We hire out robot welding cells to steel fabricators. We need a six-axis arc welding robot arm, complete with wire feeder and torch. It welds frames and pipe stubs, often deep between plates, in one pass all round a joint.

Our units get hard use. Each is craned to a new site every few months, then runs two shifts among spatter and grinding dust. Hirers' operators crash it, and torch cables that hang outside the forearm get torn off. The torch cable must therefore run inside forearm and wrist. If the control fails, the first three axes must still be caught at full load and speed. A fitter must be able to change any motor on site without drawing out the torch cable.

The arm bolts to our existing stands. Its amplifier and stop circuit are in a separate cabinet.

The maker is a machine builder that casts, machines and cuts gears. It has no hypoid gear generator.

| Target | Value |
|---|---|
| Yearly volume | 1,500 |
| Reach to wrist centre | 2,009 mm |
| Payload, torch included | 10 kg |
| Load on axes 4 / 5 / 6 | 22 / 22 / 9.8 N m |
| Speed, axes 1 to 3 | at least 150°/s |
| Speed, axes 4 / 5 / 6, also together | at least 350 / 350 / 500°/s |
| Travel, axis 1 / 5 / 6 | at least ±150° / ±120° / ±240° |
| Mass with feeder and torch | at most 290 kg |
| Width of forearm and wrist, at any section | at most 190 mm |
| Play at the wire's tip when the load reverses | at most 0.5 mm |
| Welding current | 350 A at 60% duty |
| Stand | four M16 on a 290 mm square |
| Drive supply | 200 V, three-phase |

## Design

**1. What full stretch asks of the shoulder**

The worst static case is the arm held level. I allow 38 kg for the upper arm, 39 for elbow and feeder, 22 for the forearm and 4 for the wrist. The payload's centre may lie 22 / 98 = 0.22 m beyond the wrist centre. About J2 that gives 38 × 0.4 + 39 × 0.85 + 22 × 1.33 + 4 × 1.86 + 10 × 2.08 = 106 kg m, or 1,040 N m. J3 holds about 310 N m. J1 carries no weight, but swings about 152 kg m² with the payload at the wrist centre.

J5 bears its own 22 N m, J6's 9.8 and 1.4 for the wrist's weight: 33.2 N m.

**2. Links that let the wire pass over the elbow**

Shoulder offset 150, upper arm 790, elbow offset 250 and forearm 1,040 give 150 + 790 + √(250² + 1,040²) = 2,009.6 mm. With no elbow offset, the J4 line would run into the J3 motor, 104 across. At 250 mm up, the feeder sits on the elbow and its outlet looks straight into J4's hollow spindle.

Base and turret are ductile iron, for stiffness and weight low down. The castings beyond J2 are A356. Iron weighs 2.6 times as much, and J2 has no torque to spare.

**3. Three large joints with little slack**

J1 to J3 use bought cycloidal reducers. A planetary gearbox with 3 minutes of play would let the wrist drop 1,860 × 3 / 3,438 = 1.6 mm at J2 alone. J1's reducer is hollow, so the harness rises on the axis. It has 520 mm free, and ±170° twists it 327° a metre.

| Axis | Motor, N m | Ratio | Rated torque, N m | Needed | Top speed, °/s | Motor rpm |
|---|---|---|---|---|---|---|
| J1 | 8 | 128 | 800 | acceleration only | 195 | 4,160 |
| J2 | 8 | 161 | 1,030 | 1,040 | 175 | 4,700 |
| J3 | 4 | 140 | 410 | 310 | 180 | 4,200 |
| J4 | 0.8 | 58 | 40 | 22 | 400 | 3,860 |
| J5 | 1.2 | 34.1 | 36 | 33.2 | 400 | 2,280 |
| J6 | 0.8 | 34.1 | 23 | 9.8 | 600 | 3,410 |

Rated torque is motor × ratio × 0.8 to 0.88, capped by the reducer. All motors run to 5,000 rpm.

**4. A forearm that stays narrow beside its cable**

The J5 and J6 motors lie one behind the other beside the torch cable, which keeps the forearm 174 wide. Side by side, they would add 55 mm and make it 229. The wrist head stands on one side of the cable only.

A crossed roller bearing, 80 x 165 x 22, carries the forearm. The weight ahead of it gives about 225 N m, so its load is 2 × 225 / 0.1225 + 350 = 4.0 kN, against 50.9 kN static.

**5. Right-angle gears without a hypoid generator**

The two wrist shafts lie side by side, 31 mm apart, with the J5 axis midway between them, so neither shaft's line meets it. That rules out plain bevels. I use hobbed 12-tooth pinions on milled face gears: 107 teeth on J4, 75 on J5 and J6. J6 ends in a 38:38 mitre pair round a passage of 43 mm.

The J5 tooth force is 33.2 / 0.044 = 750 N. I estimate 1,100 MPa of contact stress, still to be tested. These gears are 16MnCr5, case-hardened. Ground shims set the play.

The cross shaft rides on the wrist, so J5 also turns the J6 motor, and the controller must cancel that.

**6. Wire, gas and current through three turning axes**

The torch cable is a loose pack of four 16 mm² strands, gas hose, wire liner and sensor pair. Over its 1.12 m, J4 and J6 twist it (200 + 270) / 1.12 = 420° a metre. From the forearm on it lies in a soft spatter sleeve, clamped only at its rear end. The front end turns in a PTFE wear ring, changed from the front.

An insulating disc, bushes and a ceramic dowel keep welding current out of the wrist bearings. The feeder stands on an acetal plate.

The leads for elbow, forearm and feeder loop round shoulder and elbow in sleeves. All leads from outside enter at one panel at the rear of the base.

**7. Stops that bend, and eyes for the crane**

J1 to J3 each meet a steel pin 1.5° beyond their travel. J1's is 25 mm of 42CrMo4. At 850 MPa, usual for such bar, it bends at 25³ / 6 × 850 = 2.2 kN m, or 49 kN on its lever of 45 mm; the drive pushes with 2,400 / 0.152 = 16 kN. A runaway carries ½ × 152 × 3.4² = 880 J, which alone bends the pin 23°; with the drive still pushing it is 880 / (2,200 − 16,000 × 0.045) = 0.59 rad, or 34°. It is then replaced. A rigid stop would pass that shock to reducer and casting.

Three eye bolts, one M10 and two M12, lift the robot. In the folded transport pose I estimate 113 kg on the more heavily loaded rear eye, rated 340 kg along its thread.

**8. Making 1,500 a year**

- Base, turret, upper arm, elbow casing, forearm, wrist gearbox and wrist housing: sand castings with 1.5° draft and stock on every seat. The upper arm's core hangs on three 36 mm prints, which stay as holes.
- Forearm root and side cover: gravity die castings, as their shapes draw simply.
- Spur gears and pinions: turned, hobbed, ground where they seat. Most are case-hardened; the J4 wheel is hobbed from tempered 42CrMo4.
- Face and mitre gears: teeth milled, then hardened and ground on their seats.
- Shafts, round covers and pins: turned, but for the J6 drive shaft, which is sawn from hexagon bar and pointed at both ends. Gear cases and motor plate: milled from 6061.
- Guards, trays and brackets: laser-cut, and folded where needed.
- Cable liners and encoder caps: injection moulded. Gaskets: die-cut.
- Bought: servo motors with brakes and absolute encoders, reducers, bearings, seals, feeder, torch, connectors and four C cells that keep the encoder counts.

**9. Order of assembly**

1. Build centre gear, cable tube and liner onto the J1 reducer. Bolt it under the turret, set both on the base, and bolt the carrier from below.
2. Add the J1 motor, then the J2 reducer, upper arm and J2 motor.
3. Add the J3 reducer, elbow casing and J3 motor.
4. Fit J4's bearing, spindle, shim and ring gear, then the pinion on its plate. Try the mesh through the open rear, then fit motor and forearm.
5. Bolt on the wrist head, built on the bench. Lay both wrist drives in by the side window and close the couplings.
6. Add wrist housing, J6 output, feeder, torch cable and torch. Lay the harness, wire the panel, close the covers and fit the cable guard.

For service, either wrist drive leaves by the side window once its coupling caps are off and its two long screws are out. Before J5's drive can leave, the J6 drive shaft must be lifted out too. The J4 motor draws out downward behind its guard. The brakes are in the motors, so the arm must be propped, or hang in a crane's slings, before the J2 or J3 motor comes off.

**10. Check against the brief**

- Reach: met, 2,009 mm.
- Payload: to be tested. At full stretch J2 needs about 1,040 N m, on estimated masses, and is rated 1,030 for raising the load. Friction helps to hold it, so the motor then bears at most 1,040 / 161 = 6.5 N m of its 8, and the arm may dwell there. The reducer's own 1,078 N m leaves only 4%, so the masses must be weighed.
- Wrist loads: drive torque suffices on J4 and J6. J5's 36 N m is only 8% over its 33.2, on an assumed efficiency that has to be measured. The face gears' life is to be tested.
- Speed: met, with J1 to J3 at 175°/s or more against 150. When the turns of J5 and J6 add, the J6 motor must follow 350 + 500 = 850°/s. At 37.5 to 1 that would take 5,310 rpm, so both wrist drives have 71 teeth on the wheel and 13 on the motor pinion: 850 / 6 × 34.13 = 4,835 rpm. The controller must hold the sum to 870°/s.
- Travel: met by the joints, ±170°, ±140° and ±270°; the torch cable's bend on J5 is open, see below.
- Mass: met, 259 kg, which leaves 31 for the lifting bracket.
- Width: met, 174 mm.
- Play: missed. J5 alone gives (0.03 / 21.3 / 6.25 + 0.015 / 44) × 492 = 0.28 mm, before the other axes add theirs. Its wheel and motor pinion therefore mesh with only 0.03 mm of play; with 0.06 it would give 0.39 mm. Their teeth are hardened after hobbing and not ground, so whether they run free all round at 0.03 mm is to be tested. At the 1 minute usual for cycloidal reducers, J1 adds 2,009 / 3,438 = 0.58 mm at the wrist centre, so J1 to J3 need reducers picked for less. How much less, and the play of all axes together, have to be worked out.
- Welding current: 270 A rms puts 68 A on each torch strand; heating to be tested.
- Stand and supply: met, with four holes for M16 on a 290 mm square and 200 V three-phase motors.
- Craning: missed. The rear eyes stand on the turret, so nothing keeps the robot from being lifted in a wrong pose. They must sit on a bracket that locks the arm and fits only the transport pose. Its shape, and its size for the 113 kg on one eye, have to be worked out.
- Catching a runaway: to be tested, once the bend of J2's and J3's pins under drive and weight is worked out.
- Torch cable inside forearm and wrist: missed over some 250 mm. Between the forearm's mouth and the wrist housing it lies beside the wrist head, in its sleeve. A guard of 3 mm steel on the forearm shields its outer side for the first 150 mm, as far as the wrist's swing allows. Above and below, where the cable bows as J5 turns, it lies open: with J5 at 62°, as drawn, its middle passes the guard's edge some 65 mm ahead of the mouth. Will the buyer take that?
- Motor change with the torch cable in place: met, as the motors of J1 to J4 lie outside its path and the other two leave by the side window.
- Volume: to be tested. I estimate at least 2.3 hours to mill each of five gears, over 17,000 machine hours a year. How many machines that takes, and whether the maker has them, must be settled.
- Cost: not costed.
- One pass round a joint: met, as J6 turns 360° of its 540° round a 120 mm stub.
- Crashes: the torch's collision sensor opens the stop circuit; whether that spares the wrist's teeth is to be tested.
- Grinding dust: not shown. The shaft seals are type A, without a dust lip; they must become type AS and be tested in dust.

Limits on use, the first two still open:

- At the ends of J5's travel the torch cable bends to an estimated 32 mm radius, where constant flexing wants 58. It is a wear part there, and the wire feeds stiffly. A flexing test must set when it is changed, before strands break and overheat. The J5 angle that still leaves 58 mm has to be worked out; if it is under ±120°, the wrist's passage must change.
- The elbow loop bends to about 35 mm at one end of J3, where 51 is wanted. A longer loop would hang lower. In work, the controller stops J3 where the loop still has 51 mm; that angle is to be measured on the first robot.
- The robot may be lifted in its transport pose only.

The model below does not yet have the lifting bracket, the picked reducers or the type AS seals:

- Release waits for all three, and for the angle of J3's limit.
- It also waits for every test and sum still open above, and for the buyer's answer on the open cable.

design.py (build123d, millimetres) builds the pieces and their assembly, and ends with product, the parts list, where each made piece names the folder of its shop programs. Its other words: bodies: what moves as one, the first standing still; joins: how the copies of a body hold; joints: a tree, each at 0 in the pose drawn; couples: gears, screws, belts and cables; order: each copy with the way it comes from, and how far; show: about six seconds of the product at work; stands: false if it is held, hung or bolted down; mounted: what a wall, door or bench holds; yearly: how many are made in a year; spec: the ratings, loads, sizes and flows of such a product; drives: what moves each axis; tools: tool points with their payload; harnesses: wires and cables with their ends, holds and runs, cut to length; tolerances: datums, sizes and fits that matter, by piece. Part 1 of 5:

FILE: design.py
"""Six-axis arc welding arm with a hollow wrist: 2,009 mm reach, 10 kg payload, with wire feeder and torch.

Each link has a frame on its joint: x forward, y to the robot's left, z up, with the upper arm upright and the forearm level.
Round pieces are drawn along z, in the frame of the stack that they belong to.
"""
from contextlib import contextmanager
from dataclasses import dataclass, replace
from functools import cache
from itertools import cycle
from math import acos, asin, atan, atan2, ceil, cos, degrees, pi, radians, sin, sqrt, tan

from build123d import *


# ---------------------------------------------------------------- axes
SHOULDER_HEIGHT, SHOULDER_OFFSET, UPPER_ARM, ELBOW_OFFSET, FOREARM_LENGTH, FLANGE_FACE = 525, 150, 790, 250, 1040, 100
POSE = {"J1": 0, "J2": -13, "J3": -34.5, "J4": 0, "J5": -62, "J6": 0}  # when positive, J2 leans forward, J3 and J5 lift
TRAVEL = {"J1": (-170, 170), "J2": (-100, 160), "J3": (-85, 205), "J4": (-200, 200), "J5": (-140, 140), "J6": (-270, 270)}
TRANSPORT_POSE = {"J1": 0, "J2": -90, "J3": -85, "J4": 90, "J5": 0, "J6": 0}  # the only pose in which the robot is lifted
OVERRUN = 1.5  # J1 to J3 meet their stops so many degrees beyond each end of their travel

# ---------------------------------------------------------------- standard sizes
PITCH = {3: 0.5, 4: 0.7, 5: 0.8, 6: 1, 8: 1.25, 10: 1.5, 12: 1.75}
TAP_DRILL = {3: 2.5, 4: 3.3, 5: 4.2, 6: 5, 8: 6.8, 10: 8.5, 12: 10.2}
CLEARANCE = {3: 3.4, 4: 4.5, 5: 5.5, 6: 6.6, 8: 9, 10: 11, 12: 13.5, 16: 18}
COUNTERBORE = {3: 6.5, 4: 8, 5: 10, 6: 12, 8: 15, 10: 18, 12: 21, 16: 36}
CAP_HEAD = {3: (5.5, 2.5), 4: (7, 3), 5: (8.5, 4), 6: (10, 5), 8: (13, 6), 10: (16, 8), 12: (18, 10)}  # ISO 4762: head, key
BUTTON_HEAD = {4: (7.6, 2.2, 2.5), 5: (9.5, 2.75, 3), 6: (10.5, 3.3, 4)}  # ISO 7380: head, height, key
EYE = {10: (25, 8, 45, 25, 45), 12: (30, 10, 54, 30, 53)}  # DIN 580: collar, its height, ring outside and inside, height over the seat
KEYWAY = {3: (1.8, 1.4), 4: (2.5, 1.8), 5: (3, 2.3), 6: (3.5, 2.8)}  # DIN 6885: depth in shaft and in hub
BALL_BEARING = {"626": (6, 19, 6), "6802": (15, 24, 5), "6902": (15, 28, 7), "6003": (17, 35, 10), "6816": (80, 100, 10)}
TAPER_BEARING = (20, 37, 12, 9)  # 32904: bore, outside, width, width of the cup
NEEDLE_BEARING_BORE = 16  # shaft diameter, inside the needles
NEEDLE_BEARING_OD = 22  # outside diameter, once pressed in
NEEDLE_BEARING_SEAT = 21.96  # 22 R7, the seat of a drawn cup HK1612 in light metal
NEEDLE_BEARING_L = 12  # width
NEEDLE_BEARING_NEEDLE = 2  # needle diameter
NEEDLE_BEARING_N = 22  # needles
NEEDLE_BEARING_WALL = 1.0  # cup wall
WASHERS = {"Washer 5x10": (5.3, 10, 1), "Washer 6x22": (6.6, 22, 2), "Spring washer": (10.5, 23, 2), "Shim ring": (20.1, 28, 0.5), "Preload shim": (6.1, 12, 0.5),
           "Washer 10x20": (10.5, 20, 2), "Serrated washer": (5.3, 10, 0.6), "Insulating bush": (4.1, 9, 1.5), "Feeder bush": (6.1, 16, 2),
           **{f"Sealing ring {size}": (size + 0.2, size + 4, 1) for size in (5, 6, 8, 10)}}  # bore, outside, thickness
SHIM = WASHERS["Shim ring"][2]  # nominal; a gear's shims are ground in steps of 0.005, each worth 0.007 of play, and the fitter chooses one
SLIP, TIGHT, LEAD_IN = 0.02, 0.005, 0.5  # on the radius: off a pilot, onto a bearing's journal; chamfer of seats and spigots
DOWEL_SLIP = 0.02  # on the diameter: a stock oversize reamer, for a piece that is drawn off its dowels in service
SHRINK = 0.03  # on the diameter: a gear that goes warm onto its shaft
PRESS = 0.02  # off the diameter of a seat that holds a ball bearing
END_FLOAT = 0.3  # between one outer ring and its shoulder, so that a cover's screws don't clamp a gear's two ball bearings
TIGHT_IN_IRON, TIGHT_IN_ALLOY = {25: 0.04}, {20: 0.05, 36: 0.07, 56: 0.1}  # onto the diameter of a steel pin or sleeve, for each seat; aluminium grows away from it when warm
O_CORD, SQUEEZED, GASKET = 3, 0.8, 0.5  # an O-ring keeps four fifths of its cord; a gasket of 0.6 is drawn down to 0.5
O_ROOM = SQUEEZED * O_CORD
DRAFT = 1.5
SLOPE = tan(radians(DRAFT))
X, Y, Z = Vector(1, 0, 0), Vector(0, 1, 0), Vector(0, 0, 1)


def frame(origin, z, x=None):
    """A place whose z points along z."""
    return Plane(origin, x_dir=x if x is not None else Y if abs(z.X) > 0.5 else X, z_dir=z).location


def point(place, *at):
    return (place * Pos(*at)).position


def heading(place, way):
    return point(place, way) - place.position


def polar(radius, angle):
    return radius * cos(radians(angle)), radius * sin(radians(angle))


def evenly(count, start=0.0):
    return [start + 360 * k / count for k in range(count)]


def circle_of(place, diameter, angles, z=0.0):
    return [point(place, *polar(diameter / 2, angle), z) for angle in angles]


def oblong(x0, x1, y0, y1, radius=0):
    return [(x0, y0, radius), (x1, y0, radius), (x1, y1, radius), (x0, y1, radius)]


def octagon(wide, high, diagonal, radius):
    """Eight corners from the widths across the flats."""
    x, y, reach = wide / 2, high / 2, diagonal / sqrt(2)
    half = [(x, x - reach), (x, reach - x), (reach - y, y), (y - reach, y)]
    return [(side * u, side * v, radius) for side in (1, -1) for u, v in half]


def gland(bore, play, cord, z):
    """An O-ring's groove in a spigot's half section, toward +z."""
    land, floor, half = bore / 2 - play, bore / 2 - SQUEEZED * cord, cord / 2 + 0.25
    return [(land, z - half), (floor, z - half), (floor, z + half), (land, z + half)]


@dataclass
class Bolts:
    """Like screws. The points lie on the joint face, and way leads from there to the heads.

    Cap screws are of class 12.9. Threads in metal get locking compound, which also seals those that open into a grease room.
    """
    points: list
    way: Vector
    size: int
    length: float
    grip: float  # from the joint face to the heads' seat
    sink: float = 0  # counterbore or spot face above the seat
    through: float = 0  # the tapped hole opens at this depth
    standard: str = "ISO4762"
    washer: str = ""

    @property
    def head(self):
        return self.grip + (WASHERS[self.washer][2] if self.washer else 0)

    @property
    def seat(self):
        return max(COUNTERBORE[self.size], WASHERS[self.washer][1] + 1 if self.washer else 0)

    @property
    def thread(self):
        blind = ceil(self.length - self.head + 1.5 * PITCH[self.size])
        return self.through if 0 < self.through < blind + 6 else blind

    @property
    def depth(self):
        return self.through or self.thread + ceil(2 * PITCH[self.size])

    def moved(self, place):
        return replace(self, points=[point(place, at) for at in self.points], way=heading(place, self.way))

    def within(self, place):
        return self.moved(place.inverse())


def grease_plugs(points, way, size, length, sink, through, **more):
    return Bolts(points, way, size, length, 0, sink, through, washer=f"Sealing ring {size}", **more)


@dataclass
class Bore:
    """A stepped bore under a place on its mouth: (diameter, depth), and for a fitting seat its lead-in as a third figure."""
    place: Location
    steps: list


@dataclass
class Facing:
    """A machined flat about a place, with the stock that comes off it."""
    place: Location
    wide: float
    high: float
    stock: float
    radius: float = 10


@dataclass
class Gear:
    module: float
    teeth: int
    start: float
    end: float
    shift: float = 0
    addendum: float = 1
    pressure: float = 20
    backlash: float = 0.04

    @property
    def radius(self):
        return self.module * self.teeth / 2

    @property
    def tip(self):
        return self.radius + (self.addendum + self.shift) * self.module

    @property
    def root(self):
        return self.radius - (1.25 - self.shift) * self.module

    @property
    def base(self):
        return self.radius * cos(radians(self.pressure))

    def half_tooth(self, radius):
        """Half the angle, in radians, that a tooth fills at a radius."""
        angle, roll = radians(self.pressure), acos(min(self.base / radius, 1))
        return (pi / 2 + 2 * self.shift * tan(angle) - self.backlash / self.module) / self.teeth + tan(angle) - angle - tan(roll) + roll


@dataclass
class FaceGear:
    """A ring with teeth on its face, for a spur pinion that lies along x at an offset and a height."""
    pinion: Gear
    teeth: int
    offset: float
    height: float
    inner: float
    outer: float
    play: float = 0.015  # all that the mesh has, set by the ring's shim
    root_radius: float = 0.5

    @property
    def ratio(self):
        return self.teeth / self.pinion.teeth

    @property
    def top(self):
        return self.height - self.pinion.root - 0.15 * self.pinion.module

    def flank(self, x, z, side):
        """The y of the flank that the pinion generates. In each plane across it, the pinion rolls as on a rack."""
        plane = x
        for _ in range(6):
            pitch = max(plane / self.ratio, 1.08 * self.pinion.base)
            angle = acos(self.pinion.base / pitch)
            along = (self.height - pitch - z) / sin(angle)
            turn = side * (along / self.pinion.base - self.pinion.half_tooth(pitch)) / self.ratio
            contact = Vector(plane, self.offset + side * along * cos(angle)).rotate(Axis.Z, -degrees(turn))
            plane += x - contact.X
        return contact.Y + side * self.play / 2

    @property
    def floor(self):
        return self.height - self.pinion.tip - 0.25 * self.pinion.module

    def stations(self, count):
        """Places along a tooth space, from before its toe to beyond its heel."""
        toe, heel = (sqrt(radius ** 2 - (abs(self.offset) - 2 * way) ** 2) + 0.2 * way for radius, way in ((self.inner, -1), (self.outer, 1)))
        return [toe + (heel - toe) * k / (count - 1) for k in range(count)]

    def on_flank(self, x, side, share):
        """A point between the crest (share 0) and the knee (1), where the root's full round begins."""
        crest, low = self.top + 0.05, self.floor + self.root_radius
        narrow, wide = (self.flank(x, z, 1) - self.flank(x, z, -1) for z in (low, crest))
        knee = low + (crest - low) * max(0, (2 * self.root_radius - narrow) / (wide - narrow))
        z = crest + (knee - crest) * share
        return Vector(x, self.flank(x, z, side), z)

    def on_root(self, x):
        return Vector(x, (self.on_flank(x, 1, 1).Y + self.on_flank(x, -1, 1).Y) / 2, self.floor)


@dataclass
class MitreGear:
    """Straight bevel teeth with spherical involute flanks. The cone's apex is the origin."""
    module: float
    teeth: int
    face: float
    pressure: float = 20
    backlash: float = 0.01

    @property
    def heel(self):
        return self.module * self.teeth / sqrt(2)

    @property
    def toe(self):
        return self.heel - self.face

    def cone(self, height):
        """The angle from the axis, so many modules above the pitch cone."""
        return pi / 4 + atan(height * self.module / self.heel)

    def corner(self, distance, height):
        """Radius and z on the back cone that lies at a distance from the apex."""
        rise = height * self.module * distance / self.heel
        return (distance + rise) / sqrt(2), (distance - rise) / sqrt(2)

    def flank(self, distance, height, side):
        """A point of the tooth space that lies on the x axis."""
        base = asin(cos(radians(self.pressure)) / sqrt(2))

        def involute(cone):
            roll = acos(cos(cone) / cos(base))
            return roll / sin(base) - atan(tan(roll) / sin(base))

        half = (pi / 2 + self.backlash / self.module) / self.teeth + involute(self.cone(height)) - involute(pi / 4)
        radius, z = self.corner(distance, height)
        return Vector(*polar(radius, side * degrees(half)), z)


@dataclass
class Dowels:
    """Like pins. The points lie on the joint face; each is pressed half its length into the piece below, and way leads to the other."""
    points: list
    way: Vector
    across: float
    length: float

    @property
    def depth(self):
        return self.length / 2 + 0.5

    def moved(self, place):
        return replace(self, points=[point(place, at) for at in self.points], way=heading(place, self.way))

    def within(self, place):
        return self.moved(place.inverse())


@dataclass
class StopPin:
    """An end stop: a steel pin, pressed deep into a casting, that takes up a runaway's energy by bending and is then replaced. Its place is its socket's mouth."""
    place: Location
    across: float
    socket: float
    out: float
    fits: dict

    @property
    def seat(self):
        return Bore(self.place, [(self.across, self.socket, LEAD_IN)])

    @property
    def shank(self):
        return (self.across + self.fits[self.across]) / 2

    @property
    def profile(self):
        return [(0, -self.socket), (self.shank, -self.socket, 1.5), (self.shank, self.out, 1), (0, self.out)]

    @property
    def puller(self):
        return Bolts([(0, 0, self.out)], Z, 10, 10, 0)


@dataclass
class Liner:
    """A plastic tube that keeps cables off a steel bore. Its flange's face lies on z = 0, and it narrows along z."""
    across: float
    length: float
    flange: float
    screws: Bolts
    windows: tuple = ()  # for the heads of other screws


@dataclass
class Key:
    """A parallel key on the +x side of a shaft."""
    wide: int
    length: int
    shaft: float
    middle: float

    @property
    def place(self):
        return frame((self.shaft / 2 - KEYWAY[self.wide][0], 0, self.middle), X, Z)


@dataclass
class Motor:
    """An AC servo motor: flange on z = 0, body above, shaft below, sockets toward +x."""
    flats: float
    diagonal: float
    length: float
    flange: float
    pilot: float
    pilot_length: float
    circle: float
    screw: int
    shaft: float
    cap: float
    key: Key = None

    def bolts(self, place, length):
        return Bolts(circle_of(place, self.circle, evenly(4, 45)), heading(place, Z), self.screw, length, self.flange)

    @property
    def cap_nooks(self):
        """The recesses at the raised box's corners: each one's screw, the way in which it opens, and how far the screw lies within the box."""
        end, half, _ = self.cap_plan[1]
        return [(x, side * y, side * angle, within) for x, y, angle, within in ((half - 3, half - 2, 90, 2), (21 - end, half - 13, 135, 4.2)) for side in (1, -1)]

    @property
    def cap_screws(self):
        beside = [(x, side * (self.flats / 2 - 11)) for x in (-13, 13) for side in (1, -1)]
        return Bolts([(x, y, self.length) for x, y, *_ in beside + self.cap_nooks], Z, 4, 16, CAP_SKIRT)

    @property
    def cap_plan(self):
        """The raised box of the encoder cap, which runs out at the sockets' side."""
        half, end = round(0.28 * self.flats), self.flats / 2
        return [(end, -half, 8), (end, half, 8), (28 - end, half, 10), (6 - end, half - 22, 10), (6 - end, 22 - half, 10), (28 - end, -half, 10)]


@dataclass
class Reducer:
    """A cycloidal reducer: the case's joint face on z = 0, its pilot below, the carrier's output face above."""
    across: float
    flange: float
    pilot: float
    pilot_length: float
    nose: float
    nose_end: float
    carrier: float
    output: float


@dataclass
class Sheet:
    """A sheet on z = 0. Each flange (from, to, corners along and up) folds up on the right of its line."""
    thick: float
    corners: list
    flanges: tuple = ()
    windows: tuple = ()
    holes: tuple = ()  # (point on the sheet or a flange, diameter)


def holes_for(place, *groups):
    return [(at, CLEARANCE[bolts.size]) for bolts in groups for at in bolts.within(place).points]


@dataclass
class Clip:
    """A cushioned P-clip. Its place is the foot of its screw; the bundle runs along y, on the -x side."""
    place: Location
    bundle: float
    screw: int = 10
    through: float = 0

    @property
    def middle(self):
        return Vector(-self.bundle / 2 - 9, 0, self.bundle / 2 + CLIP_BAND)

    @property
    def bolts(self):
        return Bolts([self.place.position], heading(self.place, Z), 5, self.screw, 2, through=self.through, washer="Washer 5x10")


HERE = Location()
CLIP_BAND, CLIP_WIDE = 3, 15
MARK_DEPTH = 0.8  # a zero mark is a 90 degree groove; the two of a joint lie in line at its zero
LINER_WALL, LINER_FLANGE, LINER_MOUTH, LINER_WINDOW, LINER_SLOPE = 1.6, 2, 3.5, 8.5, tan(radians(0.55))


def zero_mark(place, start, end, angle=0):
    """A mark along a radius of a face: the place of its inner end, and its length."""
    return place * Rot(0, 0, angle) * Pos(start, 0), end - start


def stop_angle(axis, radius, pin):
    """Half the angle that a joint's travel and its pin leave for the lug that the pin meets."""
    low, high = TRAVEL[axis]
    return 180 - (high - low) / 2 - OVERRUN - degrees(asin(pin.across / 2 / radius))


# ---------------------------------------------------------------- motors and reducers
CAP_SKIRT, CAP_WALL, CAP_COVE, CAP_NOOK, CAP_NOTCH = 10, 2.5, 1.3, 6, (26, 30, 1.6)  # the notch: wide, high, lean of its sides
SHAFT_COLLAR, SHAFT_SEAT, SHAFT_END = -12, -45, -58  # stations of a main motor's shaft; it ends in M10
LARGE_MOTOR = Motor(138, 126, 218, 14, 110, 5, 145, 8, 19, 45, Key(6, 25, 19, -28))
ELBOW_MOTOR = Motor(104, 102, 164, 12, 95, 5, 115, 6, 14, 42, Key(5, 25, 14, -28))
WRIST_MOTOR = Motor(55, 54, 92, 7, 40, 2.5, 63, 4, 9, 20)
J5_MOTOR = replace(WRIST_MOTOR, length=112)  # the same flange with a longer stack: through the differential, J5 also bears the torque of J6
POWER_PLUG, ENCODER_PLUG = (23, 28, 20, 40), (12, 16, 30, 26)  # thread, body, height of the elbow, length of the outlet
WRIST_SHAFT, WRIST_KEY = 20, Key(3, 10, WRIST_MOTOR.shaft, -11)
WRIST_SOCKETS = [Pos(13, -10), Pos(13, 10)]  # sealed M12, for power and encoder
J1_REDUCER = Reducer(246, 71, 200, 4, 246, 71, 180, 79)
J2_REDUCER = Reducer(244, 22, 182, 24, 182, 40, 160, 46)
J3_REDUCER = Reducer(159, 14, 124, 26, 133, 28, 108, 36)
J1_RATIO, J2_RATIO, J3_RATIO = 36.75, 161, 140  # input turns a joint turn, both counted on the link that carries the motor
INPUT_GEAR_END, J2_INPUT, J3_INPUT = -66, 38, 34

# ---------------------------------------------------------------- base
FOOT, FOOT_HEIGHT, ANCHOR_SQUARE, BASE_PARTING = 343, 20, 290, -5.5
BASE_TOP, BASE_ROOF, BASE_WALL, BASE_REAR, BOX_WIDE, BOX_TOP, BOX_WALL = 246, 222, 17, -168, 204, 234, 10
BASE_ROWS = [(10, 338, 126), (FOOT_HEIGHT - 0.5, 337.5, 127), (FOOT_HEIGHT + 2, 336.5, 138), (28, 335, 142), (BASE_TOP - 9, 304, 148), (BASE_TOP - 3, 299, 146), (BASE_TOP, 288, 141)]  # height, across, corner radius
TURRET_FOOT = 322
J1_STACK = frame((0, 0, TURRET_FOOT), -Z)
BASE_SOLE = Facing(frame((0, 0, 0), -Z), FOOT + 16, FOOT + 16, 6)
BASE_SEAT = Bore(frame((0, 0, BASE_TOP + 3), Z), [(J1_REDUCER.carrier, 6, LEAD_IN), (92, 28)])
BASE_CROWN = Bore(BASE_SEAT.place * Pos(0, 0, 3), [(210, 3)])
ANCHORS = Bolts([(x, y, 0) for x, y, _ in oblong(*[-ANCHOR_SQUARE / 2, ANCHOR_SQUARE / 2] * 2)], Z, 16, 45, FOOT_HEIGHT - 2, 3)
J1_CARRIER_BOLTS = Bolts(circle_of(J1_STACK, 142, evenly(9), J1_REDUCER.output), -Z, 12, 35, 18, 5)
FIXTURE_HOLES = Dowels([(155, y, 0) for y in (-112, 112)], -Z, 10, 24)  # locate the base on its stand and in the zeroing fixture
J1_STOP_RADIUS, J1_STOP_TURN = 152, 20  # a pin under the turret's front meets a post on the base's rear
# It bends at 2.2 kN m, 49 kN on its lever of 45, against the drive's 16 kN; the 880 J of the loaded arm at full speed bend it 23 degrees
J1_PIN = StopPin(frame((*polar(J1_STOP_RADIUS, J1_STOP_TURN), TURRET_FOOT), -Z), 25, 45, 62, TIGHT_IN_IRON)
J1_POST, J1_POST_HALF = Rot(0, 0, 180 + J1_STOP_TURN), polar(J1_STOP_RADIUS, stop_angle("J1", J1_STOP_RADIUS, J1_PIN))[1]
# height, from, to, half width, corner radius
J1_POST_ROWS = [(BOX_TOP - 8, 124.5, 174, 27, 22), (BASE_TOP + 10, 125, 173.5, 16, 8), (BASE_TOP + 13, 125.2, 173.2, J1_POST_HALF + 0.2, 3), (TURRET_FOOT - 45, 125.7, 172.7, J1_POST_HALF - 0.3, 3)]
J1_POINTER, POINTER_TOP = oblong(126, 138, -8, 8, 3), TURRET_FOOT - 4  # rises from the post inside the pin's path, and carries the zero mark
BASE_MARK = zero_mark(J1_POST * Pos(0, 0, POINTER_TOP), 125, 139)
J1_CASE_BOLTS = Bolts(circle_of(J1_STACK, 224, evenly(16, -90)[1:]), -Z, 10, 45, 30, 41)  # none under the pinion
TUBE_CIRCLE = 71
TUBE_SCREWS = Bolts(circle_of(J1_STACK, TUBE_CIRCLE, evenly(4, 45), J1_REDUCER.output), -Z, 4, 12, 5)
TUBE_GLAND = (60, SLIP, 1.5, 70)  # bore, play, cord, height
CABLE_TUBE = [(27, -66, 1), (30 - SLIP, -66, 1), *gland(*TUBE_GLAND), (30 - SLIP, J1_REDUCER.output), (39.5, J1_REDUCER.output, 0.5), (39.5, 84, 0.5), (27, 84, 2)]
J1_LINER_PLACE = Pos(0, 0, TURRET_FOOT - CABLE_TUBE[-1][1])
J1_LINER = Liner(53.7, 168, 88, Bolts(circle_of(HERE, TUBE_CIRCLE, evenly(4)), -Z, 3, 6, LINER_FLANGE, through=5), circle_of(HERE, TUBE_CIRCLE, evenly(4, 45)))

# connector plate: x to the right as seen from behind, y up, z outward
PANEL = frame((BASE_REAR, 0, 124), -X, -Y)
PANEL_THICK = 5
PANEL_SEAT = Facing(PANEL * Pos(0, 12), 240, 224, 10)
PANEL_WINDOW = Facing(PANEL * Pos(0, 0, -19), 146, 170, 19)
PANEL_SCREWS = Bolts([point(PANEL, x, y, 0) for x in (-80, 80) for y in (-80, 0, 80)], -X, 5, 12, PANEL_THICK, washer="Serrated washer")
SOCKET, BATTERY = PANEL * Pos(-46, 22, PANEL_THICK), PANEL * Pos(30, 48, PANEL_THICK)
SOCKET_BODY, BATTERY_BODY = (35, 112), (60, 60)  # a size 24 B bulkhead housing; four C cells
SOCKET_SLOT, SOCKET_MODULES = 14.7, {"power": (-1, 4), "stop": (1.5, 1), "signal": (2.5, 1)}  # middle and width in its six slots
SOCKET_SCREWS = Bolts([point(SOCKET, x, y, 0) for x in (-16, 16) for y in (-65, 65)], -X, 4, 8, 4, through=PANEL_THICK)
BATTERY_SCREWS = Bolts([point(BATTERY, x, y, 0) for x in (-36, 36) for y in (-22, 22)], -X, 4, 8, 4, through=PANEL_THICK)
BATTERY_CAP_SCREW = Bolts([(0, 0, 20)], Z, 5, 16, 6, 4)
WELD_INLET, GAS_INLET, FEEDER_INLET = (PANEL * Pos(x, y, PANEL_THICK) for x, y in ((-48, -66), (56, -68), (30, -64)))
INLET_THREADS = {"weld": 24, "gas": 12, "feeder": 20}
BOARD_SIZE, BOARD_THICK, BOARD_STANDOFF = (86, 56), 1.6, 8
BOARD = PANEL * Pos(25, -16, -BOARD_STANDOFF) * Rot(0, 180, 0)
BOARD_HOLES = [(x, y) for x in (-38.5, 38.5) for y in (-23.5, 23.5)]
BOARD_SCREWS = Bolts([point(BOARD, x, y, 0) for x, y in BOARD_HOLES], X, 3, 6, BOARD_THICK)
STANDOFF_STUDS = Bolts([point(BOARD, x, y, -BOARD_STANDOFF) for x, y in BOARD_HOLES], X, 3, PANEL_THICK, 0, through=PANEL_THICK)
EARTH_SCREW = Bolts([point(PANEL, -15, 56, 0)], X, 5, 6, 1, through=PANEL_THICK, washer="Serrated washer")  # the plate is masked under its lug
PANEL_TAPS = [SOCKET_SCREWS, BATTERY_SCREWS, STANDOFF_STUDS, EARTH_SCREW]
BASE_EARTH = Bolts([(-100, 36, BASE_ROOF + 2)], -Z, 5, 10, 1, washer="Serrated washer")
BASE_EARTH_SEAT = Bore(frame(Vector(BASE_EARTH.points[0]) - Z * 3, -Z), [(44, 3)])  # left bare
TRUNK, ARM_BUNDLE, WRIST_BUNDLE, J5_BUNDLE = 34, 30, 14, 10  # the harness through J1, from the turret on, through J4, and to its last motor
# The tongue hangs from the base's roof, and holds the trunk upright on the axis of J1; its clip faces the window
BASE_TONGUE = frame((0, 0, BASE_ROOF + 1.5), -Z)
TONGUE_SEAT = Bore(BASE_TONGUE * Pos(1.5, -102, 3), [(50, 3)])
TONGUE_SCREWS = Bolts([point(BASE_TONGUE, x, -102, 0) for x in (-11, 4)], -Z, 5, 12, 5)
BASE_CLIP = Clip(frame((TRUNK / 2 + CLIP_BAND, TRUNK / 2 + 9, 92), -X, Y), TRUNK, 8, 5)
TONGUE = Sheet(5, [(-19, -117, 4), (15, -117), (15, -87), (-19, -87, 4)], [((15, -117), (15, -87), [(0, 0), (30, 0), (30, 14, 6), (103, 108, 6), (103, 134, 4), (72, 134, 6), (0, 40, 20)])],
               holes=holes_for(BASE_TONGUE, TONGUE_SCREWS))
# The bottom cover lies sunk in the sole, and keeps the slack of the leads from under the foot when the robot is set down
BOTTOM_RECESS = Facing(frame((0, 0, 5), -Z), 312, 312, 5, 90)
BOTTOM_HALF = BOTTOM_RECESS.wide / 2 - 1
BOTTOM_SCREWS = Bolts(circle_of(BOTTOM_RECESS.place, 348, evenly(4, 45)), -Z, 4, 8, 1.5, standard="ISO7380")
BOTTOM_COVER = Sheet(BOTTOM_SCREWS.grip, oblong(*[-BOTTOM_HALF, BOTTOM_HALF] * 2, BOTTOM_RECESS.radius - 1), holes=holes_for(BOTTOM_RECESS.place, BOTTOM_SCREWS))


def panel_window(place, size):
    at = point(PANEL.inverse(), place.position)
    return oblong(at.X - size[0] / 2 - 0.5, at.X + size[0] / 2 + 0.5, at.Y - size[1] / 2 - 0.5, at.Y + size[1] / 2 + 0.5, 2)


CONNECTOR_PLATE = Sheet(PANEL_THICK, oblong(-88, 88, -96, 96, 9), windows=[panel_window(SOCKET, SOCKET_BODY), panel_window(BATTERY, BATTERY_BODY)],
                        holes=holes_for(PANEL, PANEL_SCREWS) + [(point(PANEL.inverse(), place.position), thread + 0.4) for place, thread in zip((WELD_INLET, GAS_INLET, FEEDER_INLET), INLET_THREADS.values())])

# ---------------------------------------------------------------- turret
DECK, FLOOR_TOP, TURRET_PARTING, SHOULDER_FACE, MOTOR_FACE = 390, 356, -65, -102, -35
FLOOR_PLAN = [(182, TURRET_PARTING), (174, 40, 40), (128, 116, 30), (50, 160, 20), (-50, 158, 12), (-100, 108, 30), (-146, 97, 20), (-151, TURRET_PARTING),
              (-140, -174, 22), (-34, -174, 20), (48, -122, 40), (178, -96, 8)]
DECK_PLAN = [(98, TURRET_PARTING), (94, 60, 40), (74, 146, 10), (49, 171, 10), (-49, 171, 10), (-74, 146, 10), (-77, 80, 30), (-94, 36, 50), (-97, TURRET_PARTING), (-62, -97, 30), (70, -97, 10)]
# the shoulder wall from right to left: y, rear, top, front, rear and front corner radius, the knee's height, the toe's x and height
SHOULDER_ROWS = [(SHOULDER_FACE - 3, 23, 652, 277, 122, 122, 472, 194, 364), (-97, 17, 658, 283, 127, 127, 472, 197, 362), (TURRET_PARTING, 15, 660, 285, 128, 128, 470, 200, 360),
                 (-42, 22, 650, 280, 112, 116, 470, 194, 360), (-15, 48, 628, 262, 56, 68, 470, 190, 360), (14, 66, 611, 242, 22, 28, 470, 187, 360),
                 (55, 70, 608, 236, 22, 28, 472, 179, 360), (92, 72, 606, 222, 22, 28, 474, 160, 360), (124, 74, 604, 196, 22, 28, 476, 128, 360)]
SKIRT_RIM = [(14, 700), (22, 486, 40), (96, 378, 10), (106, 348), (140, 348), (140, 700)]  # where the wall is cut away, seen from the front
MOTOR_BAY = [(74, 346, 10), (140, 346, 10), (202, 448, 20), (226, 473, 20), (226, 601, 20), (74, 601, 20)]
TURRET_POCKETS = [[(30, 374, 8), (88, 374, 10), (108, 340, 10), (164, 340, 10), (164, 386, 10), (116, 388, 30), (72, 408, 30), (30, 452, 6)],
                  [(32, 402, 8), (112, 402, 8), (116, 381, 8), (155, 381, 8), (192, 444, 8), (96, 444, 12), (64, 470, 8), (32, 470, 8)]]  # right and left
BAY_MOUTH = oblong(0, 100, 382, 700, 4)
# Chills (place, across) on the stock of the J1 motor's seat and of the sole make the floor's left side freeze toward the risers
FLOOR_CHILLS = [((45, 100, DECK + 5), 60), *[((x, y, TURRET_FOOT - 3), across) for x, y, across in ((115, 70, 60), (-96, 89, 40))]]
J1_PIN_BOSS = oblong(112, 168, 346, 378, 8)  # on the floor, under the J2 motor
WING_TOP = 344  # the floor's right wing lies low, so that the harness on it stays clear of the arm at its stop
WING_STEP = [(-180, WING_TOP + 1), (-118, WING_TOP + 2.6), (-106, FLOOR_TOP + 3), (-180, FLOOR_TOP + 3)]
BUFFER_RADIUS, BUFFER_ACROSS, BUFFER_HIGH = 200, 48, 30
J2_STOPS = [Vector(SHOULDER_OFFSET, SHOULDER_HEIGHT) + Vector(*polar(BUFFER_RADIUS, 90 - end - side * OVERRUN)) for end, side in zip(TRAVEL["J2"], (-1, 1))]  # the buffer's middle at each
J2_REAR_STOP = [(-62, DECK - 6), (30, DECK - 6), (30, J2_STOPS[0].Y - BUFFER_ACROSS / 2), (J2_STOPS[0].X - 16, J2_STOPS[0].Y - BUFFER_ACROSS / 2, 5)]  # a rib behind the shoulder
J2_FRONT_STOP = Facing(frame((J2_STOPS[1].X - BUFFER_ACROSS / 2 + 20, -83, 362), -Z), 40, 72, 46)  # a face in the toe
J2_STOP_EDGE = -80  # both stops end here, and leave the pin's shank room to bend
J2_STOP_RELIEF = Facing(frame((J2_FRONT_STOP.place.position.X - 10, J2_STOP_EDGE - 20, 362), -Z), 40, 40, 46)
J1_PINION, CENTRE_GEAR = Gear(1.5, 29, SHAFT_SEAT, SHAFT_SEAT + 18), Gear(1.5, 101, -39, -25)
J1_MOTOR = frame((0, J1_PINION.radius + CENTRE_GEAR.radius, DECK), Z, -X)
J2_STACK = frame((SHOULDER_OFFSET, SHOULDER_FACE, SHOULDER_HEIGHT), -Y)
J2_MOTOR = frame((SHOULDER_OFFSET, MOTOR_FACE, SHOULDER_HEIGHT), Y, -Z)
J1_MOTOR_BOLTS, J2_MOTOR_BOLTS = LARGE_MOTOR.bolts(J1_MOTOR, 25), LARGE_MOTOR.bolts(J2_MOTOR, 25)
J2_CASE_BOLTS = Bolts(circle_of(J2_STACK, 220, evenly(16, 11.25)), -Y, 10, 30, 11, 11)
CENTRE_SEAT, J1_SEAL = -54, -63  # the shoulders over the centre gear's bearing and over the seal, in the J1 stack
CENTRE_BEARING = CENTRE_SEAT + END_FLOAT  # its upper face
SUN_FLANGE, SUN_TOP = 62, -27
CENTRE_GEAR_SCREWS = Bolts(circle_of(J1_STACK, 106, evenly(6), SUN_TOP), Z, 6, 12, 5, 7, through=10)
CENTRE_GEAR_BLANK = [(32, CENTRE_BEARING, 0.5), (40 + TIGHT, CENTRE_BEARING, 0.5), (40 + TIGHT, CENTRE_BEARING + 10), (42.5, CENTRE_BEARING + 10), (42.5, CENTRE_GEAR.start),
                     (CENTRE_GEAR.tip, CENTRE_GEAR.start, 0.5), (CENTRE_GEAR.tip, CENTRE_GEAR.end, 0.5), (SUN_FLANGE, CENTRE_GEAR.end, 0.5), (SUN_FLANGE, SUN_TOP), (32, SUN_TOP, 0.5)]
J1_PINION_BLANK = [(LARGE_MOTOR.shaft / 2, SHAFT_SEAT, 0.5), (J1_PINION.tip, SHAFT_SEAT, 0.5), (J1_PINION.tip, J1_PINION.end, 0.5), (17, J1_PINION.end), (17, SHAFT_COLLAR, 0.5), (LARGE_MOTOR.shaft / 2, SHAFT_COLLAR, 0.5)]
TURRET_SOLE = Facing(frame((27, -2, TURRET_FOOT), -Z), 360, 356, 6)
SHOULDER_SEAT = Bore(J2_STACK * Pos(0, 0, 4), [(296, 4)])
J1_MOTOR_SEAT = Facing(J1_MOTOR * Pos(14, 0, 0), 182, 152, 10)
TRAY_SEAT = Facing(Pos(-76, 6, DECK), 58, 72, 10)
J2_MOTOR_SEAT = Facing(J2_MOTOR, 142, 142, 4, 36)
CLIP_SEAT = Facing(frame((-56, -154, WING_TOP), Z), 30, 66, 5)
J1_BORE = Bore(J1_STACK, [(J1_REDUCER.pilot, J1_REDUCER.pilot_length + O_ROOM, LEAD_IN), (162, 42), (100, -CENTRE_SEAT, LEAD_IN), (92, 55), (80, -J1_SEAL, LEAD_IN), (64, 79)])
J1_MOTOR_BORE = Bore(J1_MOTOR, [(LARGE_MOTOR.pilot, LARGE_MOTOR.pilot_length + O_ROOM, LEAD_IN), (50, 59.5)])
J2_BORE = Bore(J2_STACK, [(J2_REDUCER.pilot, J2_REDUCER.pilot_length + O_ROOM, LEAD_IN)])
J2_MOTOR_BORE = Bore(J2_MOTOR, [(LARGE_MOTOR.pilot, LARGE_MOTOR.pilot_length + O_ROOM, LEAD_IN), (70, 26)])
# Three eyes lift the robot in its transport pose, where the centre of mass lies inside their triangle, near the rear pair.
# The slings pass both sides of the forearm to one hook, and stand nearly upright
SLINGS, SLING_LEAN = (2330, 2610, 2610), 10  # front, rear right and rear left, with their shackles; degrees from upright at most
FRONT_EYE = Bolts([(186, -72, 649)], Z, 10, 17, 0)  # it keeps the robot level; the J2 buffer passes close over its ring
REAR_EYES = [Bolts([(-128, y, seat)], Z, 12, 20.5, 0, through=seat - TURRET_FOOT) for y, seat in ((-88, FLOOR_TOP - 1), (78, FLOOR_TOP - 3))]  # they bear most of the weight
EYE_BOLTS = [FRONT_EYE, *REAR_EYES]
EYE_SEATS = [Facing(frame(eye.points[0], Z), wide, high, 12, radius) for eye, (wide, high, radius) in zip(EYE_BOLTS, ((40, 32, 15), (56, 48, 12), (56, 36, 12)))]  # the rear ones run out of the floor's edge
SHOULDER_PADS = [oblong(170, 202, 620, 653, 5), oblong(126, 154, 630, 662, 4)]  # under the eye and the grease plug
TURRET_MARKS = [zero_mark(J1_STACK, 126, 164, 180 - J1_STOP_TURN), zero_mark(J2_STACK, 121, 131)]
BRACKET_HOLES = Bolts([(x, DECK_PLAN[3][1], 366) for x in (-36, 10)], Y, 8, 10, 0)  # for the transport brackets
FLOOR_PLUG = Bolts([(-88, FLOOR_PLAN[8][1] + 1, 334)], -Y, 8, 10, 0, 2)
RIM_PLUG = Bolts([(84, 135, 335)], Y, 8, 10, 0, 12)
J1_GREASE_INLET, J1_GREASE_OUTLET = grease_plugs([(-14, 168, 364)], Y, 8, 10, 4, 56), grease_plugs([(-57, -39, DECK + 5)], Z, 8, 10, 5, 33)
J2_GREASE_PLUG = grease_plugs([(SHOULDER_OFFSET - 10, -68, 652)], Z, 8, 10, 11, 50)
TURRET_TRAY = frame((0, 0, DECK), Z)
TRAY_SCREWS = Bolts([(-82, y, DECK) for y in (-3, 29)], Z, 5, 12, 5)
TOP_CLIP = Clip(frame((-78, -22, 548), Y, -Z), TRUNK, 8, 5)  # high, so that the trunk twists over 400 of the axis
SIDE_CLIP = Clip(frame((CLIP_SEAT.place.position.X, -131, WING_TOP), Z, Y), ARM_BUNDLE)
TRAY_TIE = Vector(-89, 103)  # the tray's rear edge and its tie leave the left rear eye room to turn, and room for its shackle
TRAY = Sheet(5, [(-96, -17), (-52, -17), (-52, 22, 4), (-72, 24, 2), (-72, 160, 4), (-104, 136, 8), (-110, 106, 6), (-96, 80, 20)], [((-96, -17), (-52, -17), [(0, 0), (44, 0), (32, 188, 6), (3, 188, 6)])],
             windows=[oblong(TRAY_TIE.X + x, TRAY_TIE.X + x + 5, TRAY_TIE.Y - 5, TRAY_TIE.Y + 5, 1) for x in (-11, 6)], holes=holes_for(TURRET_TRAY, TRAY_SCREWS))

# ---------------------------------------------------------------- upper arm
ARM_INNER, ARM_PARTING, ARM_OUTER, ARM_WALL, ELBOW_PAD = -126, -156, -232, 8, -112
# from the inner face out: y, radius of the shoulder hub, half width low and high, radius of the elbow hub
ARM_ROWS = [(ARM_INNER, 128, 60, 50, 76), (-129, 132, 67, 57, 79), (-142, 135, 80, 64, 81), (ARM_PARTING, 136, 84, 66, 82),
            (-180, 131, 82, 64, 78), (-204, 120, 78, 60, 66), (-222, 106, 68, 52, 51), (ARM_OUTER, 96, 54, 43, 40)]
ARM_LOW, ARM_HIGH = 280, 660  # the straight part
ARM_ROOM = (104, 700)
FLANK_RISERS = [((side * 80, ARM_INNER, ARM_ROOM[0]), 80) for side in (1, -1)]  # place, across: they feed the thick flanks above the hub
HUB_RING_ROOM = [(101, 33), (124, 33, 3), (127, 54), (123, 78), (112, 100), (92, 116), (90, 54), (101, 50)]  # in the J2 stack
CORE_HOLES, CORE_HOLE = (275, 435, 595), 36
HUB_POCKET, HUB_FLOOR, ELBOW_POCKET_FLOOR = 83, -174, -216
HUB_POCKET_PLAN = [(-HUB_POCKET, -HUB_POCKET, 82), (HUB_POCKET, -HUB_POCKET, 82), (HUB_POCKET, 38, 70), (0, 126, 45), (-HUB_POCKET, 38, 70)]
ARM_HUB = frame((0, SHOULDER_FACE, 0), -Y)
J3_STACK = frame((0, ELBOW_PAD, UPPER_ARM), Y)
HUB_BORE = Bore(frame((0, ARM_INNER, 0), Y), [(J2_REDUCER.nose + 4, 17.5), (J2_REDUCER.carrier, 22, LEAD_IN), (64, 22 + O_ROOM)])
# the reducer's bolt groups, between its three cranks
J2_CARRIER_BOLTS = Bolts(circle_of(ARM_HUB, 132, [a + b for a in evenly(3, 30) for b in (-28.5, -9.5, 9.5, 28.5)], J2_REDUCER.output)
                         + circle_of(ARM_HUB, 80, [a + b for a in evenly(3, 30) for b in (-16, 16)], J2_REDUCER.output), -Y, 10, 40, 24, 4, washer="Washer 10x20")
HUB_RIBS, HUB_LOBES, HUB_RIB_HIGH = evenly(3, 90), 56, 8  # from the grease plug's boss to a lobe over each crank
HUB_PLUG = grease_plugs([(0, HUB_FLOOR - HUB_RIB_HIGH + 1, 0)], -Y, 8, 10, 2, 26)
HUB_PAD, HUB_LUG = oblong(100, 123, -22, 22, 5), oblong(124, 133, -15, 15, 3)  # on the hub's front; the lug carries the zero mark
HUB_LUG_TOP = -113
ELBOW_SEAT = Bore(J3_STACK * Pos(0, 0, 3), [(168, 3)])
J3_BORE = Bore(J3_STACK, [(J3_REDUCER.pilot, J3_REDUCER.pilot_length + O_ROOM, LEAD_IN)])
J3_CASE_BOLTS = Bolts(circle_of(J3_STACK, 146, evenly(16)), Y, 6, 25, J3_REDUCER.flange)
J3_GREASE_PLUGS = grease_plugs([(12, ARM_OUTER + 1, UPPER_ARM + z) for z in (-20, 20)], -Y, 8, 10, 2, 15)
# J2's pin bends at 2.3 kN m, 58 kN on its lever of 40, against the drive's 13.5 kN
J2_PIN, J2_PIN_COLUMN = StopPin(frame((0, ARM_INNER + 6, BUFFER_RADIUS), Y), 36, 80, 32, TIGHT_IN_ALLOY), 58  # the column is cast through the hollow arm
BUFFER_NOSE = (30, 22)  # the pin's end, inside the rubber buffer: across, long
BUFFER_SCREW = Bolts([(0, 0, J2_PIN.out + BUFFER_NOSE[1])], Z, 6, 12, 3, 5, standard="ISO7380", washer="Washer 6x22")
J2_PIN_PROFILE = [*J2_PIN.profile[:3], (BUFFER_NOSE[0] / 2, J2_PIN.out), (BUFFER_NOSE[0] / 2, J2_PIN.out + BUFFER_NOSE[1], 1), (0, J2_PIN.out + BUFFER_NOSE[1])]
SPARE_STOP = Bolts([(36, ARM_INNER + 12, BUFFER_RADIUS + 3)], Y, 8, 10, 0)  # takes the stop that shortens the travel
# J3's pin stands in the elbow casing. It bends at 0.56 kN m, 23 kN on its lever of 24, against the drive's 9.8 kN; 180 J bend it 18 degrees
CASING_RIGHT, J3_STOP_RADIUS, J3_STOP_TOP = -82, 104, -108
J3_PIN = StopPin(frame((0, CASING_RIGHT - 2, 0), -Y) * Pos(*polar(J3_STOP_RADIUS, 90 - sum(TRAVEL["J3"]) / 2)), 20, 40, 38, TIGHT_IN_ALLOY)
J3_STOP = [(*polar(radius, side * stop_angle("J3", J3_STOP_RADIUS, J3_PIN) - 90), 3) for radius, side in ((122, -1), (122, 1), (95, 1), (95, -1))]  # a lug under the elbow
J3_POINTER, J3_POINTER_TOP = oblong(-8, 8, -106, -86, 3), CASING_RIGHT - 6  # on the lug's middle, for the zero mark
ARM_MARKS = [zero_mark(frame((0, HUB_LUG_TOP, 0), Y), 122, 135), zero_mark(frame((0, J3_POINTER_TOP, UPPER_ARM), Y), 84, 108, 90)]
COVER_TOP, COVER_ENDS, COVER_HALF, CABLE_LINE = -270, (176, 636), 33, -8
COVER_SCREWS = Bolts([(x, COVER_TOP, z) for x in (CABLE_LINE - 24.5, CABLE_LINE + 24.5) for z in (215, 595)], -Y, 5, 12, 1.5)
COVER_SEATS = [Facing(frame((CABLE_LINE, COVER_TOP, z), -Y), 90, 30, 3) for z in (215, 595)]

CABLE_COVER_PLACE = frame((CABLE_LINE, COVER_TOP - 1.5, 0), Y, Z)
COVER_LEG = [(0, 0), (COVER_ENDS[1] - COVER_ENDS[0], 0), (COVER_ENDS[1] - COVER_ENDS[0], 35, 5), (0, 35, 5)]
COVER_TONGUES = [[(end, -side * 24, 2), (tip, -side * 24, 8), (tip, side * 24, 8), (end, side * 24, 2)] for end, tip, side in zip(COVER_ENDS, (130, 672), (-1, 1))]
COVER_PLAN = [*oblong(*COVER_ENDS, -COVER_HALF, COVER_HALF)[:2], *COVER_TONGUES[1], *oblong(*COVER_ENDS, -COVER_HALF, COVER_HALF)[2:], *COVER_TONGUES[0]]
TIE_SLOTS = [oblong(x, x + 10, y - 1.5, y + 1.5, 1) for x in (136, 162, 250, 550, 650) for y in (-17, 17)]
CABLE_COVER = Sheet(1.5, COVER_PLAN, [(*[(end, -COVER_HALF) for end in COVER_ENDS], COVER_LEG), (*[(end, COVER_HALF) for end in COVER_ENDS[::-1]], COVER_LEG)],
                    windows=TIE_SLOTS, holes=holes_for(CABLE_COVER_PLACE, COVER_SCREWS))
ARM_CLIPS = [Clip(frame((x, ARM_OUTER - 1.5, z), -Y) * Rot(0, 0, -lean) * Pos(ARM_BUNDLE / 2 + 9, 0), ARM_BUNDLE, 8) for x, z, lean in ((CABLE_LINE, 150, 0), (12, 730, 40))]
ARM_CLIP_SEATS = [Facing(clip.place * Pos(-14, 0, 0), 70, 40, 3) for clip in ARM_CLIPS]

# ---------------------------------------------------------------- elbow casing and J4
CASING_REAR, CASING_FRONT, GEARBOX_FLOOR, PLATFORM = 45, 176, 85, 90
BARREL_ROWS = [(CASING_REAR - 6, 90), (CASING_REAR + 1, 93), (56, 95), (112, 96), (162, 96), (CASING_FRONT - 1, 91.5), (CASING_FRONT + 6, 90)]  # x, half width
CASING_WALL = [(-85, -85, 82), (80, -85, 60), (114, 40, 30), (114, 87, 8), (168, 87, 8), (168, 215, 4), (54, 215, 4), (54, PLATFORM + 3, 6), (-102, PLATFORM + 3, 3), (-102, 66, 6), (-85, 54, 10)]
CASING_NECK = oblong(56, 173, 120, 246, 10)
CASING_GEARBOX = oblong(63, 181, GEARBOX_FLOOR - 7, 140, 12)
CASING_RIBS = [oblong(88, 112, 130, 262, 10), [(150, 130, 6), (171, 130, 6), (158, 226, 9), (138, 226, 9)]]
CASING_PAD = oblong(52, 69, 104, 146, 6)
PAD_HOLES = Bolts([(60.5, CASING_RIGHT - 4, z) for z in (114, 136)], -Y, 6, 8, 0)  # for the user's equipment
BARREL_PAD, BARREL_PAD_HOLE = oblong(138, 166, ELBOW_OFFSET + 88, ELBOW_OFFSET + 103, 3), Bolts([(152, 0, ELBOW_OFFSET + 101)], Z, 8, 10, 0, 3)  # takes an eye when the elbow is lifted off
CASING_MARK = zero_mark(frame((0, CASING_RIGHT, 0), -Y), 70, 84, -90)
GREASE_WAYS = [oblong(72, 138, -28, 2, 10), oblong(72, 104, 48, 76, 10)]  # cored, on both sides of the pinion's boss
CASING_POCKETS = [oblong(68, 106, 104, 176, 8), oblong(120, 156, 104, 176, 8)]
J3_MOTOR = frame((0, MOTOR_FACE, 0), Y, -Z)
ELBOW_HUB = frame((0, ELBOW_PAD, 0), Y)
J3_MOTOR_BOLTS = ELBOW_MOTOR.bolts(J3_MOTOR, 25)
J3_CARRIER_BOLTS = Bolts(circle_of(ELBOW_HUB, 68, evenly(9), J3_REDUCER.output), Y, 10, 40, 22, 12, washer="Washer 10x20")
J3_MOTOR_SEAT = Facing(J3_MOTOR, 108, 108, 4)
J3_MOTOR_BORE = Bore(J3_MOTOR, [(ELBOW_MOTOR.pilot, ELBOW_MOTOR.pilot_length + O_ROOM, LEAD_IN), (42, 42)])
J3_CARRIER_BORE = Bore(frame((0, CASING_RIGHT, 0), -Y), [(J3_REDUCER.carrier, 6, LEAD_IN)])
J3_GLAND, J3_GLAND_WIDE = Bore(J3_CARRIER_BORE.place * Pos(0, 0, -6), [(106, O_ROOM)]), 5
J4_STACK = frame((CASING_FRONT, 0, ELBOW_OFFSET), -X, -Z)  # z runs back from the casing's front face
J4_BEARING = (80, 165, -4, 18)  # bore, outside, front and rear face
J4_BORE, J4_REAR, ROOT_START = 64, CASING_FRONT - CASING_REAR, 206
J4_NOSE = CASING_FRONT - ROOT_START
CASING_FACES = [Facing(frame((CASING_FRONT, 0, ELBOW_OFFSET), X), 196, 196, 7, 60), Facing(frame((CASING_REAR, 0, ELBOW_OFFSET), -X), 196, 196, 7, 60)]
GEARBOX_SEAT = Facing(frame((122, 44, GEARBOX_FLOOR + GASKET), -Z), 134, 147, 8.5)
PLATFORM_SEAT = Facing(frame((-50, -58, PLATFORM), Z), 144, 76, 5)
J4_FRONT_BORE = Bore(CASING_FACES[0].place, [(J4_BEARING[1], J4_BEARING[3], LEAD_IN), (130, 38)])
J4_REAR_BORE = Bore(CASING_FACES[1].place, [(164, 8, LEAD_IN)])
FRONT_POCKET = Bore(frame((182, -12, 138), X), [(34, 26)])
J4_OUTER_BOLTS = Bolts(circle_of(J4_STACK, 148, evenly(10, 18), J4_BEARING[3]), X, 5, 45, 34, 12)
# Two of the inner ring's ten holes take short bolts, which hold gear, shim and spindle while the mesh is set; the other eight carry the forearm
J4_CIRCLE = 97
J4_RING_HOLES = Bolts(circle_of(J4_STACK, J4_CIRCLE, evenly(10), J4_NOSE), -X, 5, 80, 67, 8)
J4_INNER_BOLTS = replace(J4_RING_HOLES, points=[at for k, at in enumerate(J4_RING_HOLES.points) if k % 5])
J4_GEAR_BOLTS = Bolts(circle_of(J4_STACK, J4_CIRCLE, evenly(2), J4_BEARING[2]), -X, 5, 50, J4_RING_HOLES.grip + J4_NOSE - J4_BEARING[2], J4_RING_HOLES.sink, 12)
J4_TAP_WAYS = Bolts(circle_of(HERE, J4_CIRCLE, evenly(2), J4_BEARING[2] - J4_GEAR_BOLTS.through), -Z, 5, 50, J4_BEARING[2] - J4_GEAR_BOLTS.through - J4_NOSE, through=J4_GEAR_BOLTS.through)
J4_REAR_SCREWS = Bolts(circle_of(J4_STACK, 176, evenly(8, 22.5), J4_REAR), -X, 4, 12, 4, 5)
J4_CORD = 2
J4_REAR_GLAND = (J4_REAR_BORE.steps[0][0], 3 * SLIP, J4_CORD, J4_REAR - 3.5)
J4_FRONT_COVER = [(57, -28), (70, -28), (90, -9, 2), (90, -0.2, 0.5), (85, -0.2), (85, -SQUEEZED * J4_CORD), (J4_BEARING[1] / 2 + SLIP, -SQUEEZED * J4_CORD, 0.3),
                  (J4_BEARING[1] / 2 + SLIP, J4_BEARING[2]), (65, J4_BEARING[2], 0.5), (65, -24), (57, -24)]
FRONT_COVER_MARK = zero_mark(frame((0, 0, J4_FRONT_COVER[0][1]), -Z), 59, 71, 180)
J4_REAR_COVER = [(45, J4_REAR - 7, 0.5), (82 - 3 * SLIP, J4_REAR - 7, 0.5), *gland(*J4_REAR_GLAND), (82 - 3 * SLIP, J4_REAR), (93.5, J4_REAR), (93.5, J4_REAR + 8, 1),
                 (37, J4_REAR + 8, 0.5), (37, J4_REAR + 5), (45, J4_REAR + 5)]
J4_SPINDLE = [(J4_BORE / 2, J4_NOSE - 4, 1), (42 - SLIP, J4_NOSE - 4, 0.5), (42 - SLIP, J4_NOSE), (55, J4_NOSE, 0.5), (55, J4_BEARING[2], 1), (40 - SLIP, J4_BEARING[2]), (40 - SLIP, 40, 0.5),
              (35, 40), (35, J4_REAR + 7, 1), (J4_BORE / 2, J4_REAR + 7, 1)]
J4_LINER_PLACE = frame((CASING_REAR - 8, 0, ELBOW_OFFSET), X)
J4_LINER = Liner(J4_BORE - 1, 178, 116, Bolts(circle_of(HERE, 104, evenly(4, 45)), -Z, 4, 8, LINER_FLANGE, standard="ISO7380"))  # it stands still, and the spindle turns round it
# Face and mitre gears are case-hardened to 60 HRC, quenched in a press, and ground on their seats; each pair is then lapped in and stays together
# Lost motion: J4 1.5, J5 2.0 and J6 3.8 minutes of arc
J4_PINION = Gear(1, 12, 99, 110, 0.7, 0.8, backlash=0)
J4_RING = FaceGear(J4_PINION, 107, -25, 54, 61, 69)
J4_SHIM = (J4_BEARING[0] + 0.4, 114, J4_BEARING[3])  # bore, outside, height
J4_RING_BLANK = [(40, J4_BEARING[3] + SHIM, 0.5), (57, J4_BEARING[3] + SHIM, 0.5), (57, 39), (J4_RING.outer, 39, 0.5), (J4_RING.outer, J4_RING.top), (J4_RING.inner, J4_RING.top), (J4_RING.inner, 44), (40, 44, 0.5)]
J4_SHAFT = frame((CASING_FRONT - J4_RING.height, -J4_RING.offset, GEARBOX_FLOOR), Z)
GEAR_ROOM_ROOF = 29  # as cored, above the gear box's floor
PINION_BOSS_CHILL = point(J4_SHAFT, 8, 10, GEAR_ROOM_ROOF)  # set in the core, so that the boss freezes toward its riser
J4_WHEEL, J4_MOTOR_PINION = Gear(1, 91, 21, 30.5, -0.3), Gear(1, 14, -44, -33, 0.3)
J4_KEY, J4_TOP_BEARING, J4_PLATE = Key(5, 20, 15, 15), 73, 12
J4_PINION_BLANK = [(0, -7), (7.5 + TIGHT, -7, 0.5), (7.5 + TIGHT, J4_WHEEL.end), (10.5, J4_WHEEL.end), (10.5, J4_TOP_BEARING), (8.5 + TIGHT, J4_TOP_BEARING), (8.5 + TIGHT, 85),
                   (J4_PINION.root - 0.1, 90, -3), (J4_PINION.root - 0.1, J4_PINION.start), (J4_PINION.tip, J4_PINION.start), (J4_PINION.tip, J4_PINION.end, 0.5), (0, J4_PINION.end)]
J4_WHEEL_BLANK = [(7.5, 0, 0.5), (9.5, 0), (9.5, 1), (15, 1, 0.5), (15, J4_WHEEL.start), (J4_WHEEL.tip, J4_WHEEL.start, 0.5), (J4_WHEEL.tip, J4_WHEEL.end, 0.5), (7.5, J4_WHEEL.end, 0.5)]
J4_MOTOR = J4_SHAFT * frame((0, J4_WHEEL.radius + J4_MOTOR_PINION.radius, -J4_PLATE), -Z, -Y)
J4_MOTOR_BOLTS = WRIST_MOTOR.bolts(J4_MOTOR, 12)
J4_GEAR_ROOM = Bore(J4_SHAFT * Rot(180, 0, 0), [(98, 32), (35, J4_TOP_BEARING + 10.2, LEAD_IN), (29, 104)])
J4_PINION_ROOM = Bore(J4_MOTOR * Pos(0, 0, -J4_PLATE), [(28, 32), (BALL_BEARING["626"][1] - PRESS, 38.7, LEAD_IN), (14, 39.5)])
J4_PLATE_PLAN = oblong(-55, 55, -54, 84, 10)
J4_GASKET_WINDOW = [(-49, -49, 48), (49, -49, 48), (49, 21, 48), (0, 70, 12), (-49, 21, 48)]
J4_PLATE_SCREWS = Bolts([point(J4_SHAFT, x, y, 0) for x in (-45, 45) for y in (-44, 36, 72)], -Z, 5, 16, 6, 6)
J4_DOWELS, DOWEL = [point(J4_SHAFT, -46, 54, 0), point(J4_SHAFT, 46, 54, 0)], (5, 12)
J4_PLATE_BORES = [Bore(HERE, [(28, 7, LEAD_IN), (23, 8.5)]), Bore(J4_SHAFT.inverse() * J4_MOTOR, [(WRIST_MOTOR.pilot, WRIST_MOTOR.pilot_length + O_ROOM, LEAD_IN), (22, J4_PLATE)])]
J4_GASKET = Sheet(1.2 * GASKET, J4_PLATE_PLAN, windows=[J4_GASKET_WINDOW], holes=holes_for(J4_SHAFT, J4_PLATE_SCREWS) + [(point(J4_SHAFT.inverse(), at), CLEARANCE[DOWEL[0]]) for at in J4_DOWELS])
J4_GREASE_PLUGS = [grease_plugs([(134, 95, 268)], Y, 10, 12, 6, 26), grease_plugs([(128, 111, 99)], Y, 6, 8, 3, 24)]
ELBOW_CLIP = Clip(frame((128.5, -18, GEARBOX_FLOOR - J4_PLATE), -Z, -X), ARM_BUNDLE, 8)
CASING_CLIP = Clip(frame((66.5, 58, 106), -X, Y), WRIST_BUNDLE)
CASING_CLIP_SEAT = Facing(CASING_CLIP.place * Pos(-9, 0, 0), 44, 22, 5)
GUARD_PLACE = frame((182, 0, 0), -X, -Y)  # x to the robot's right, y up
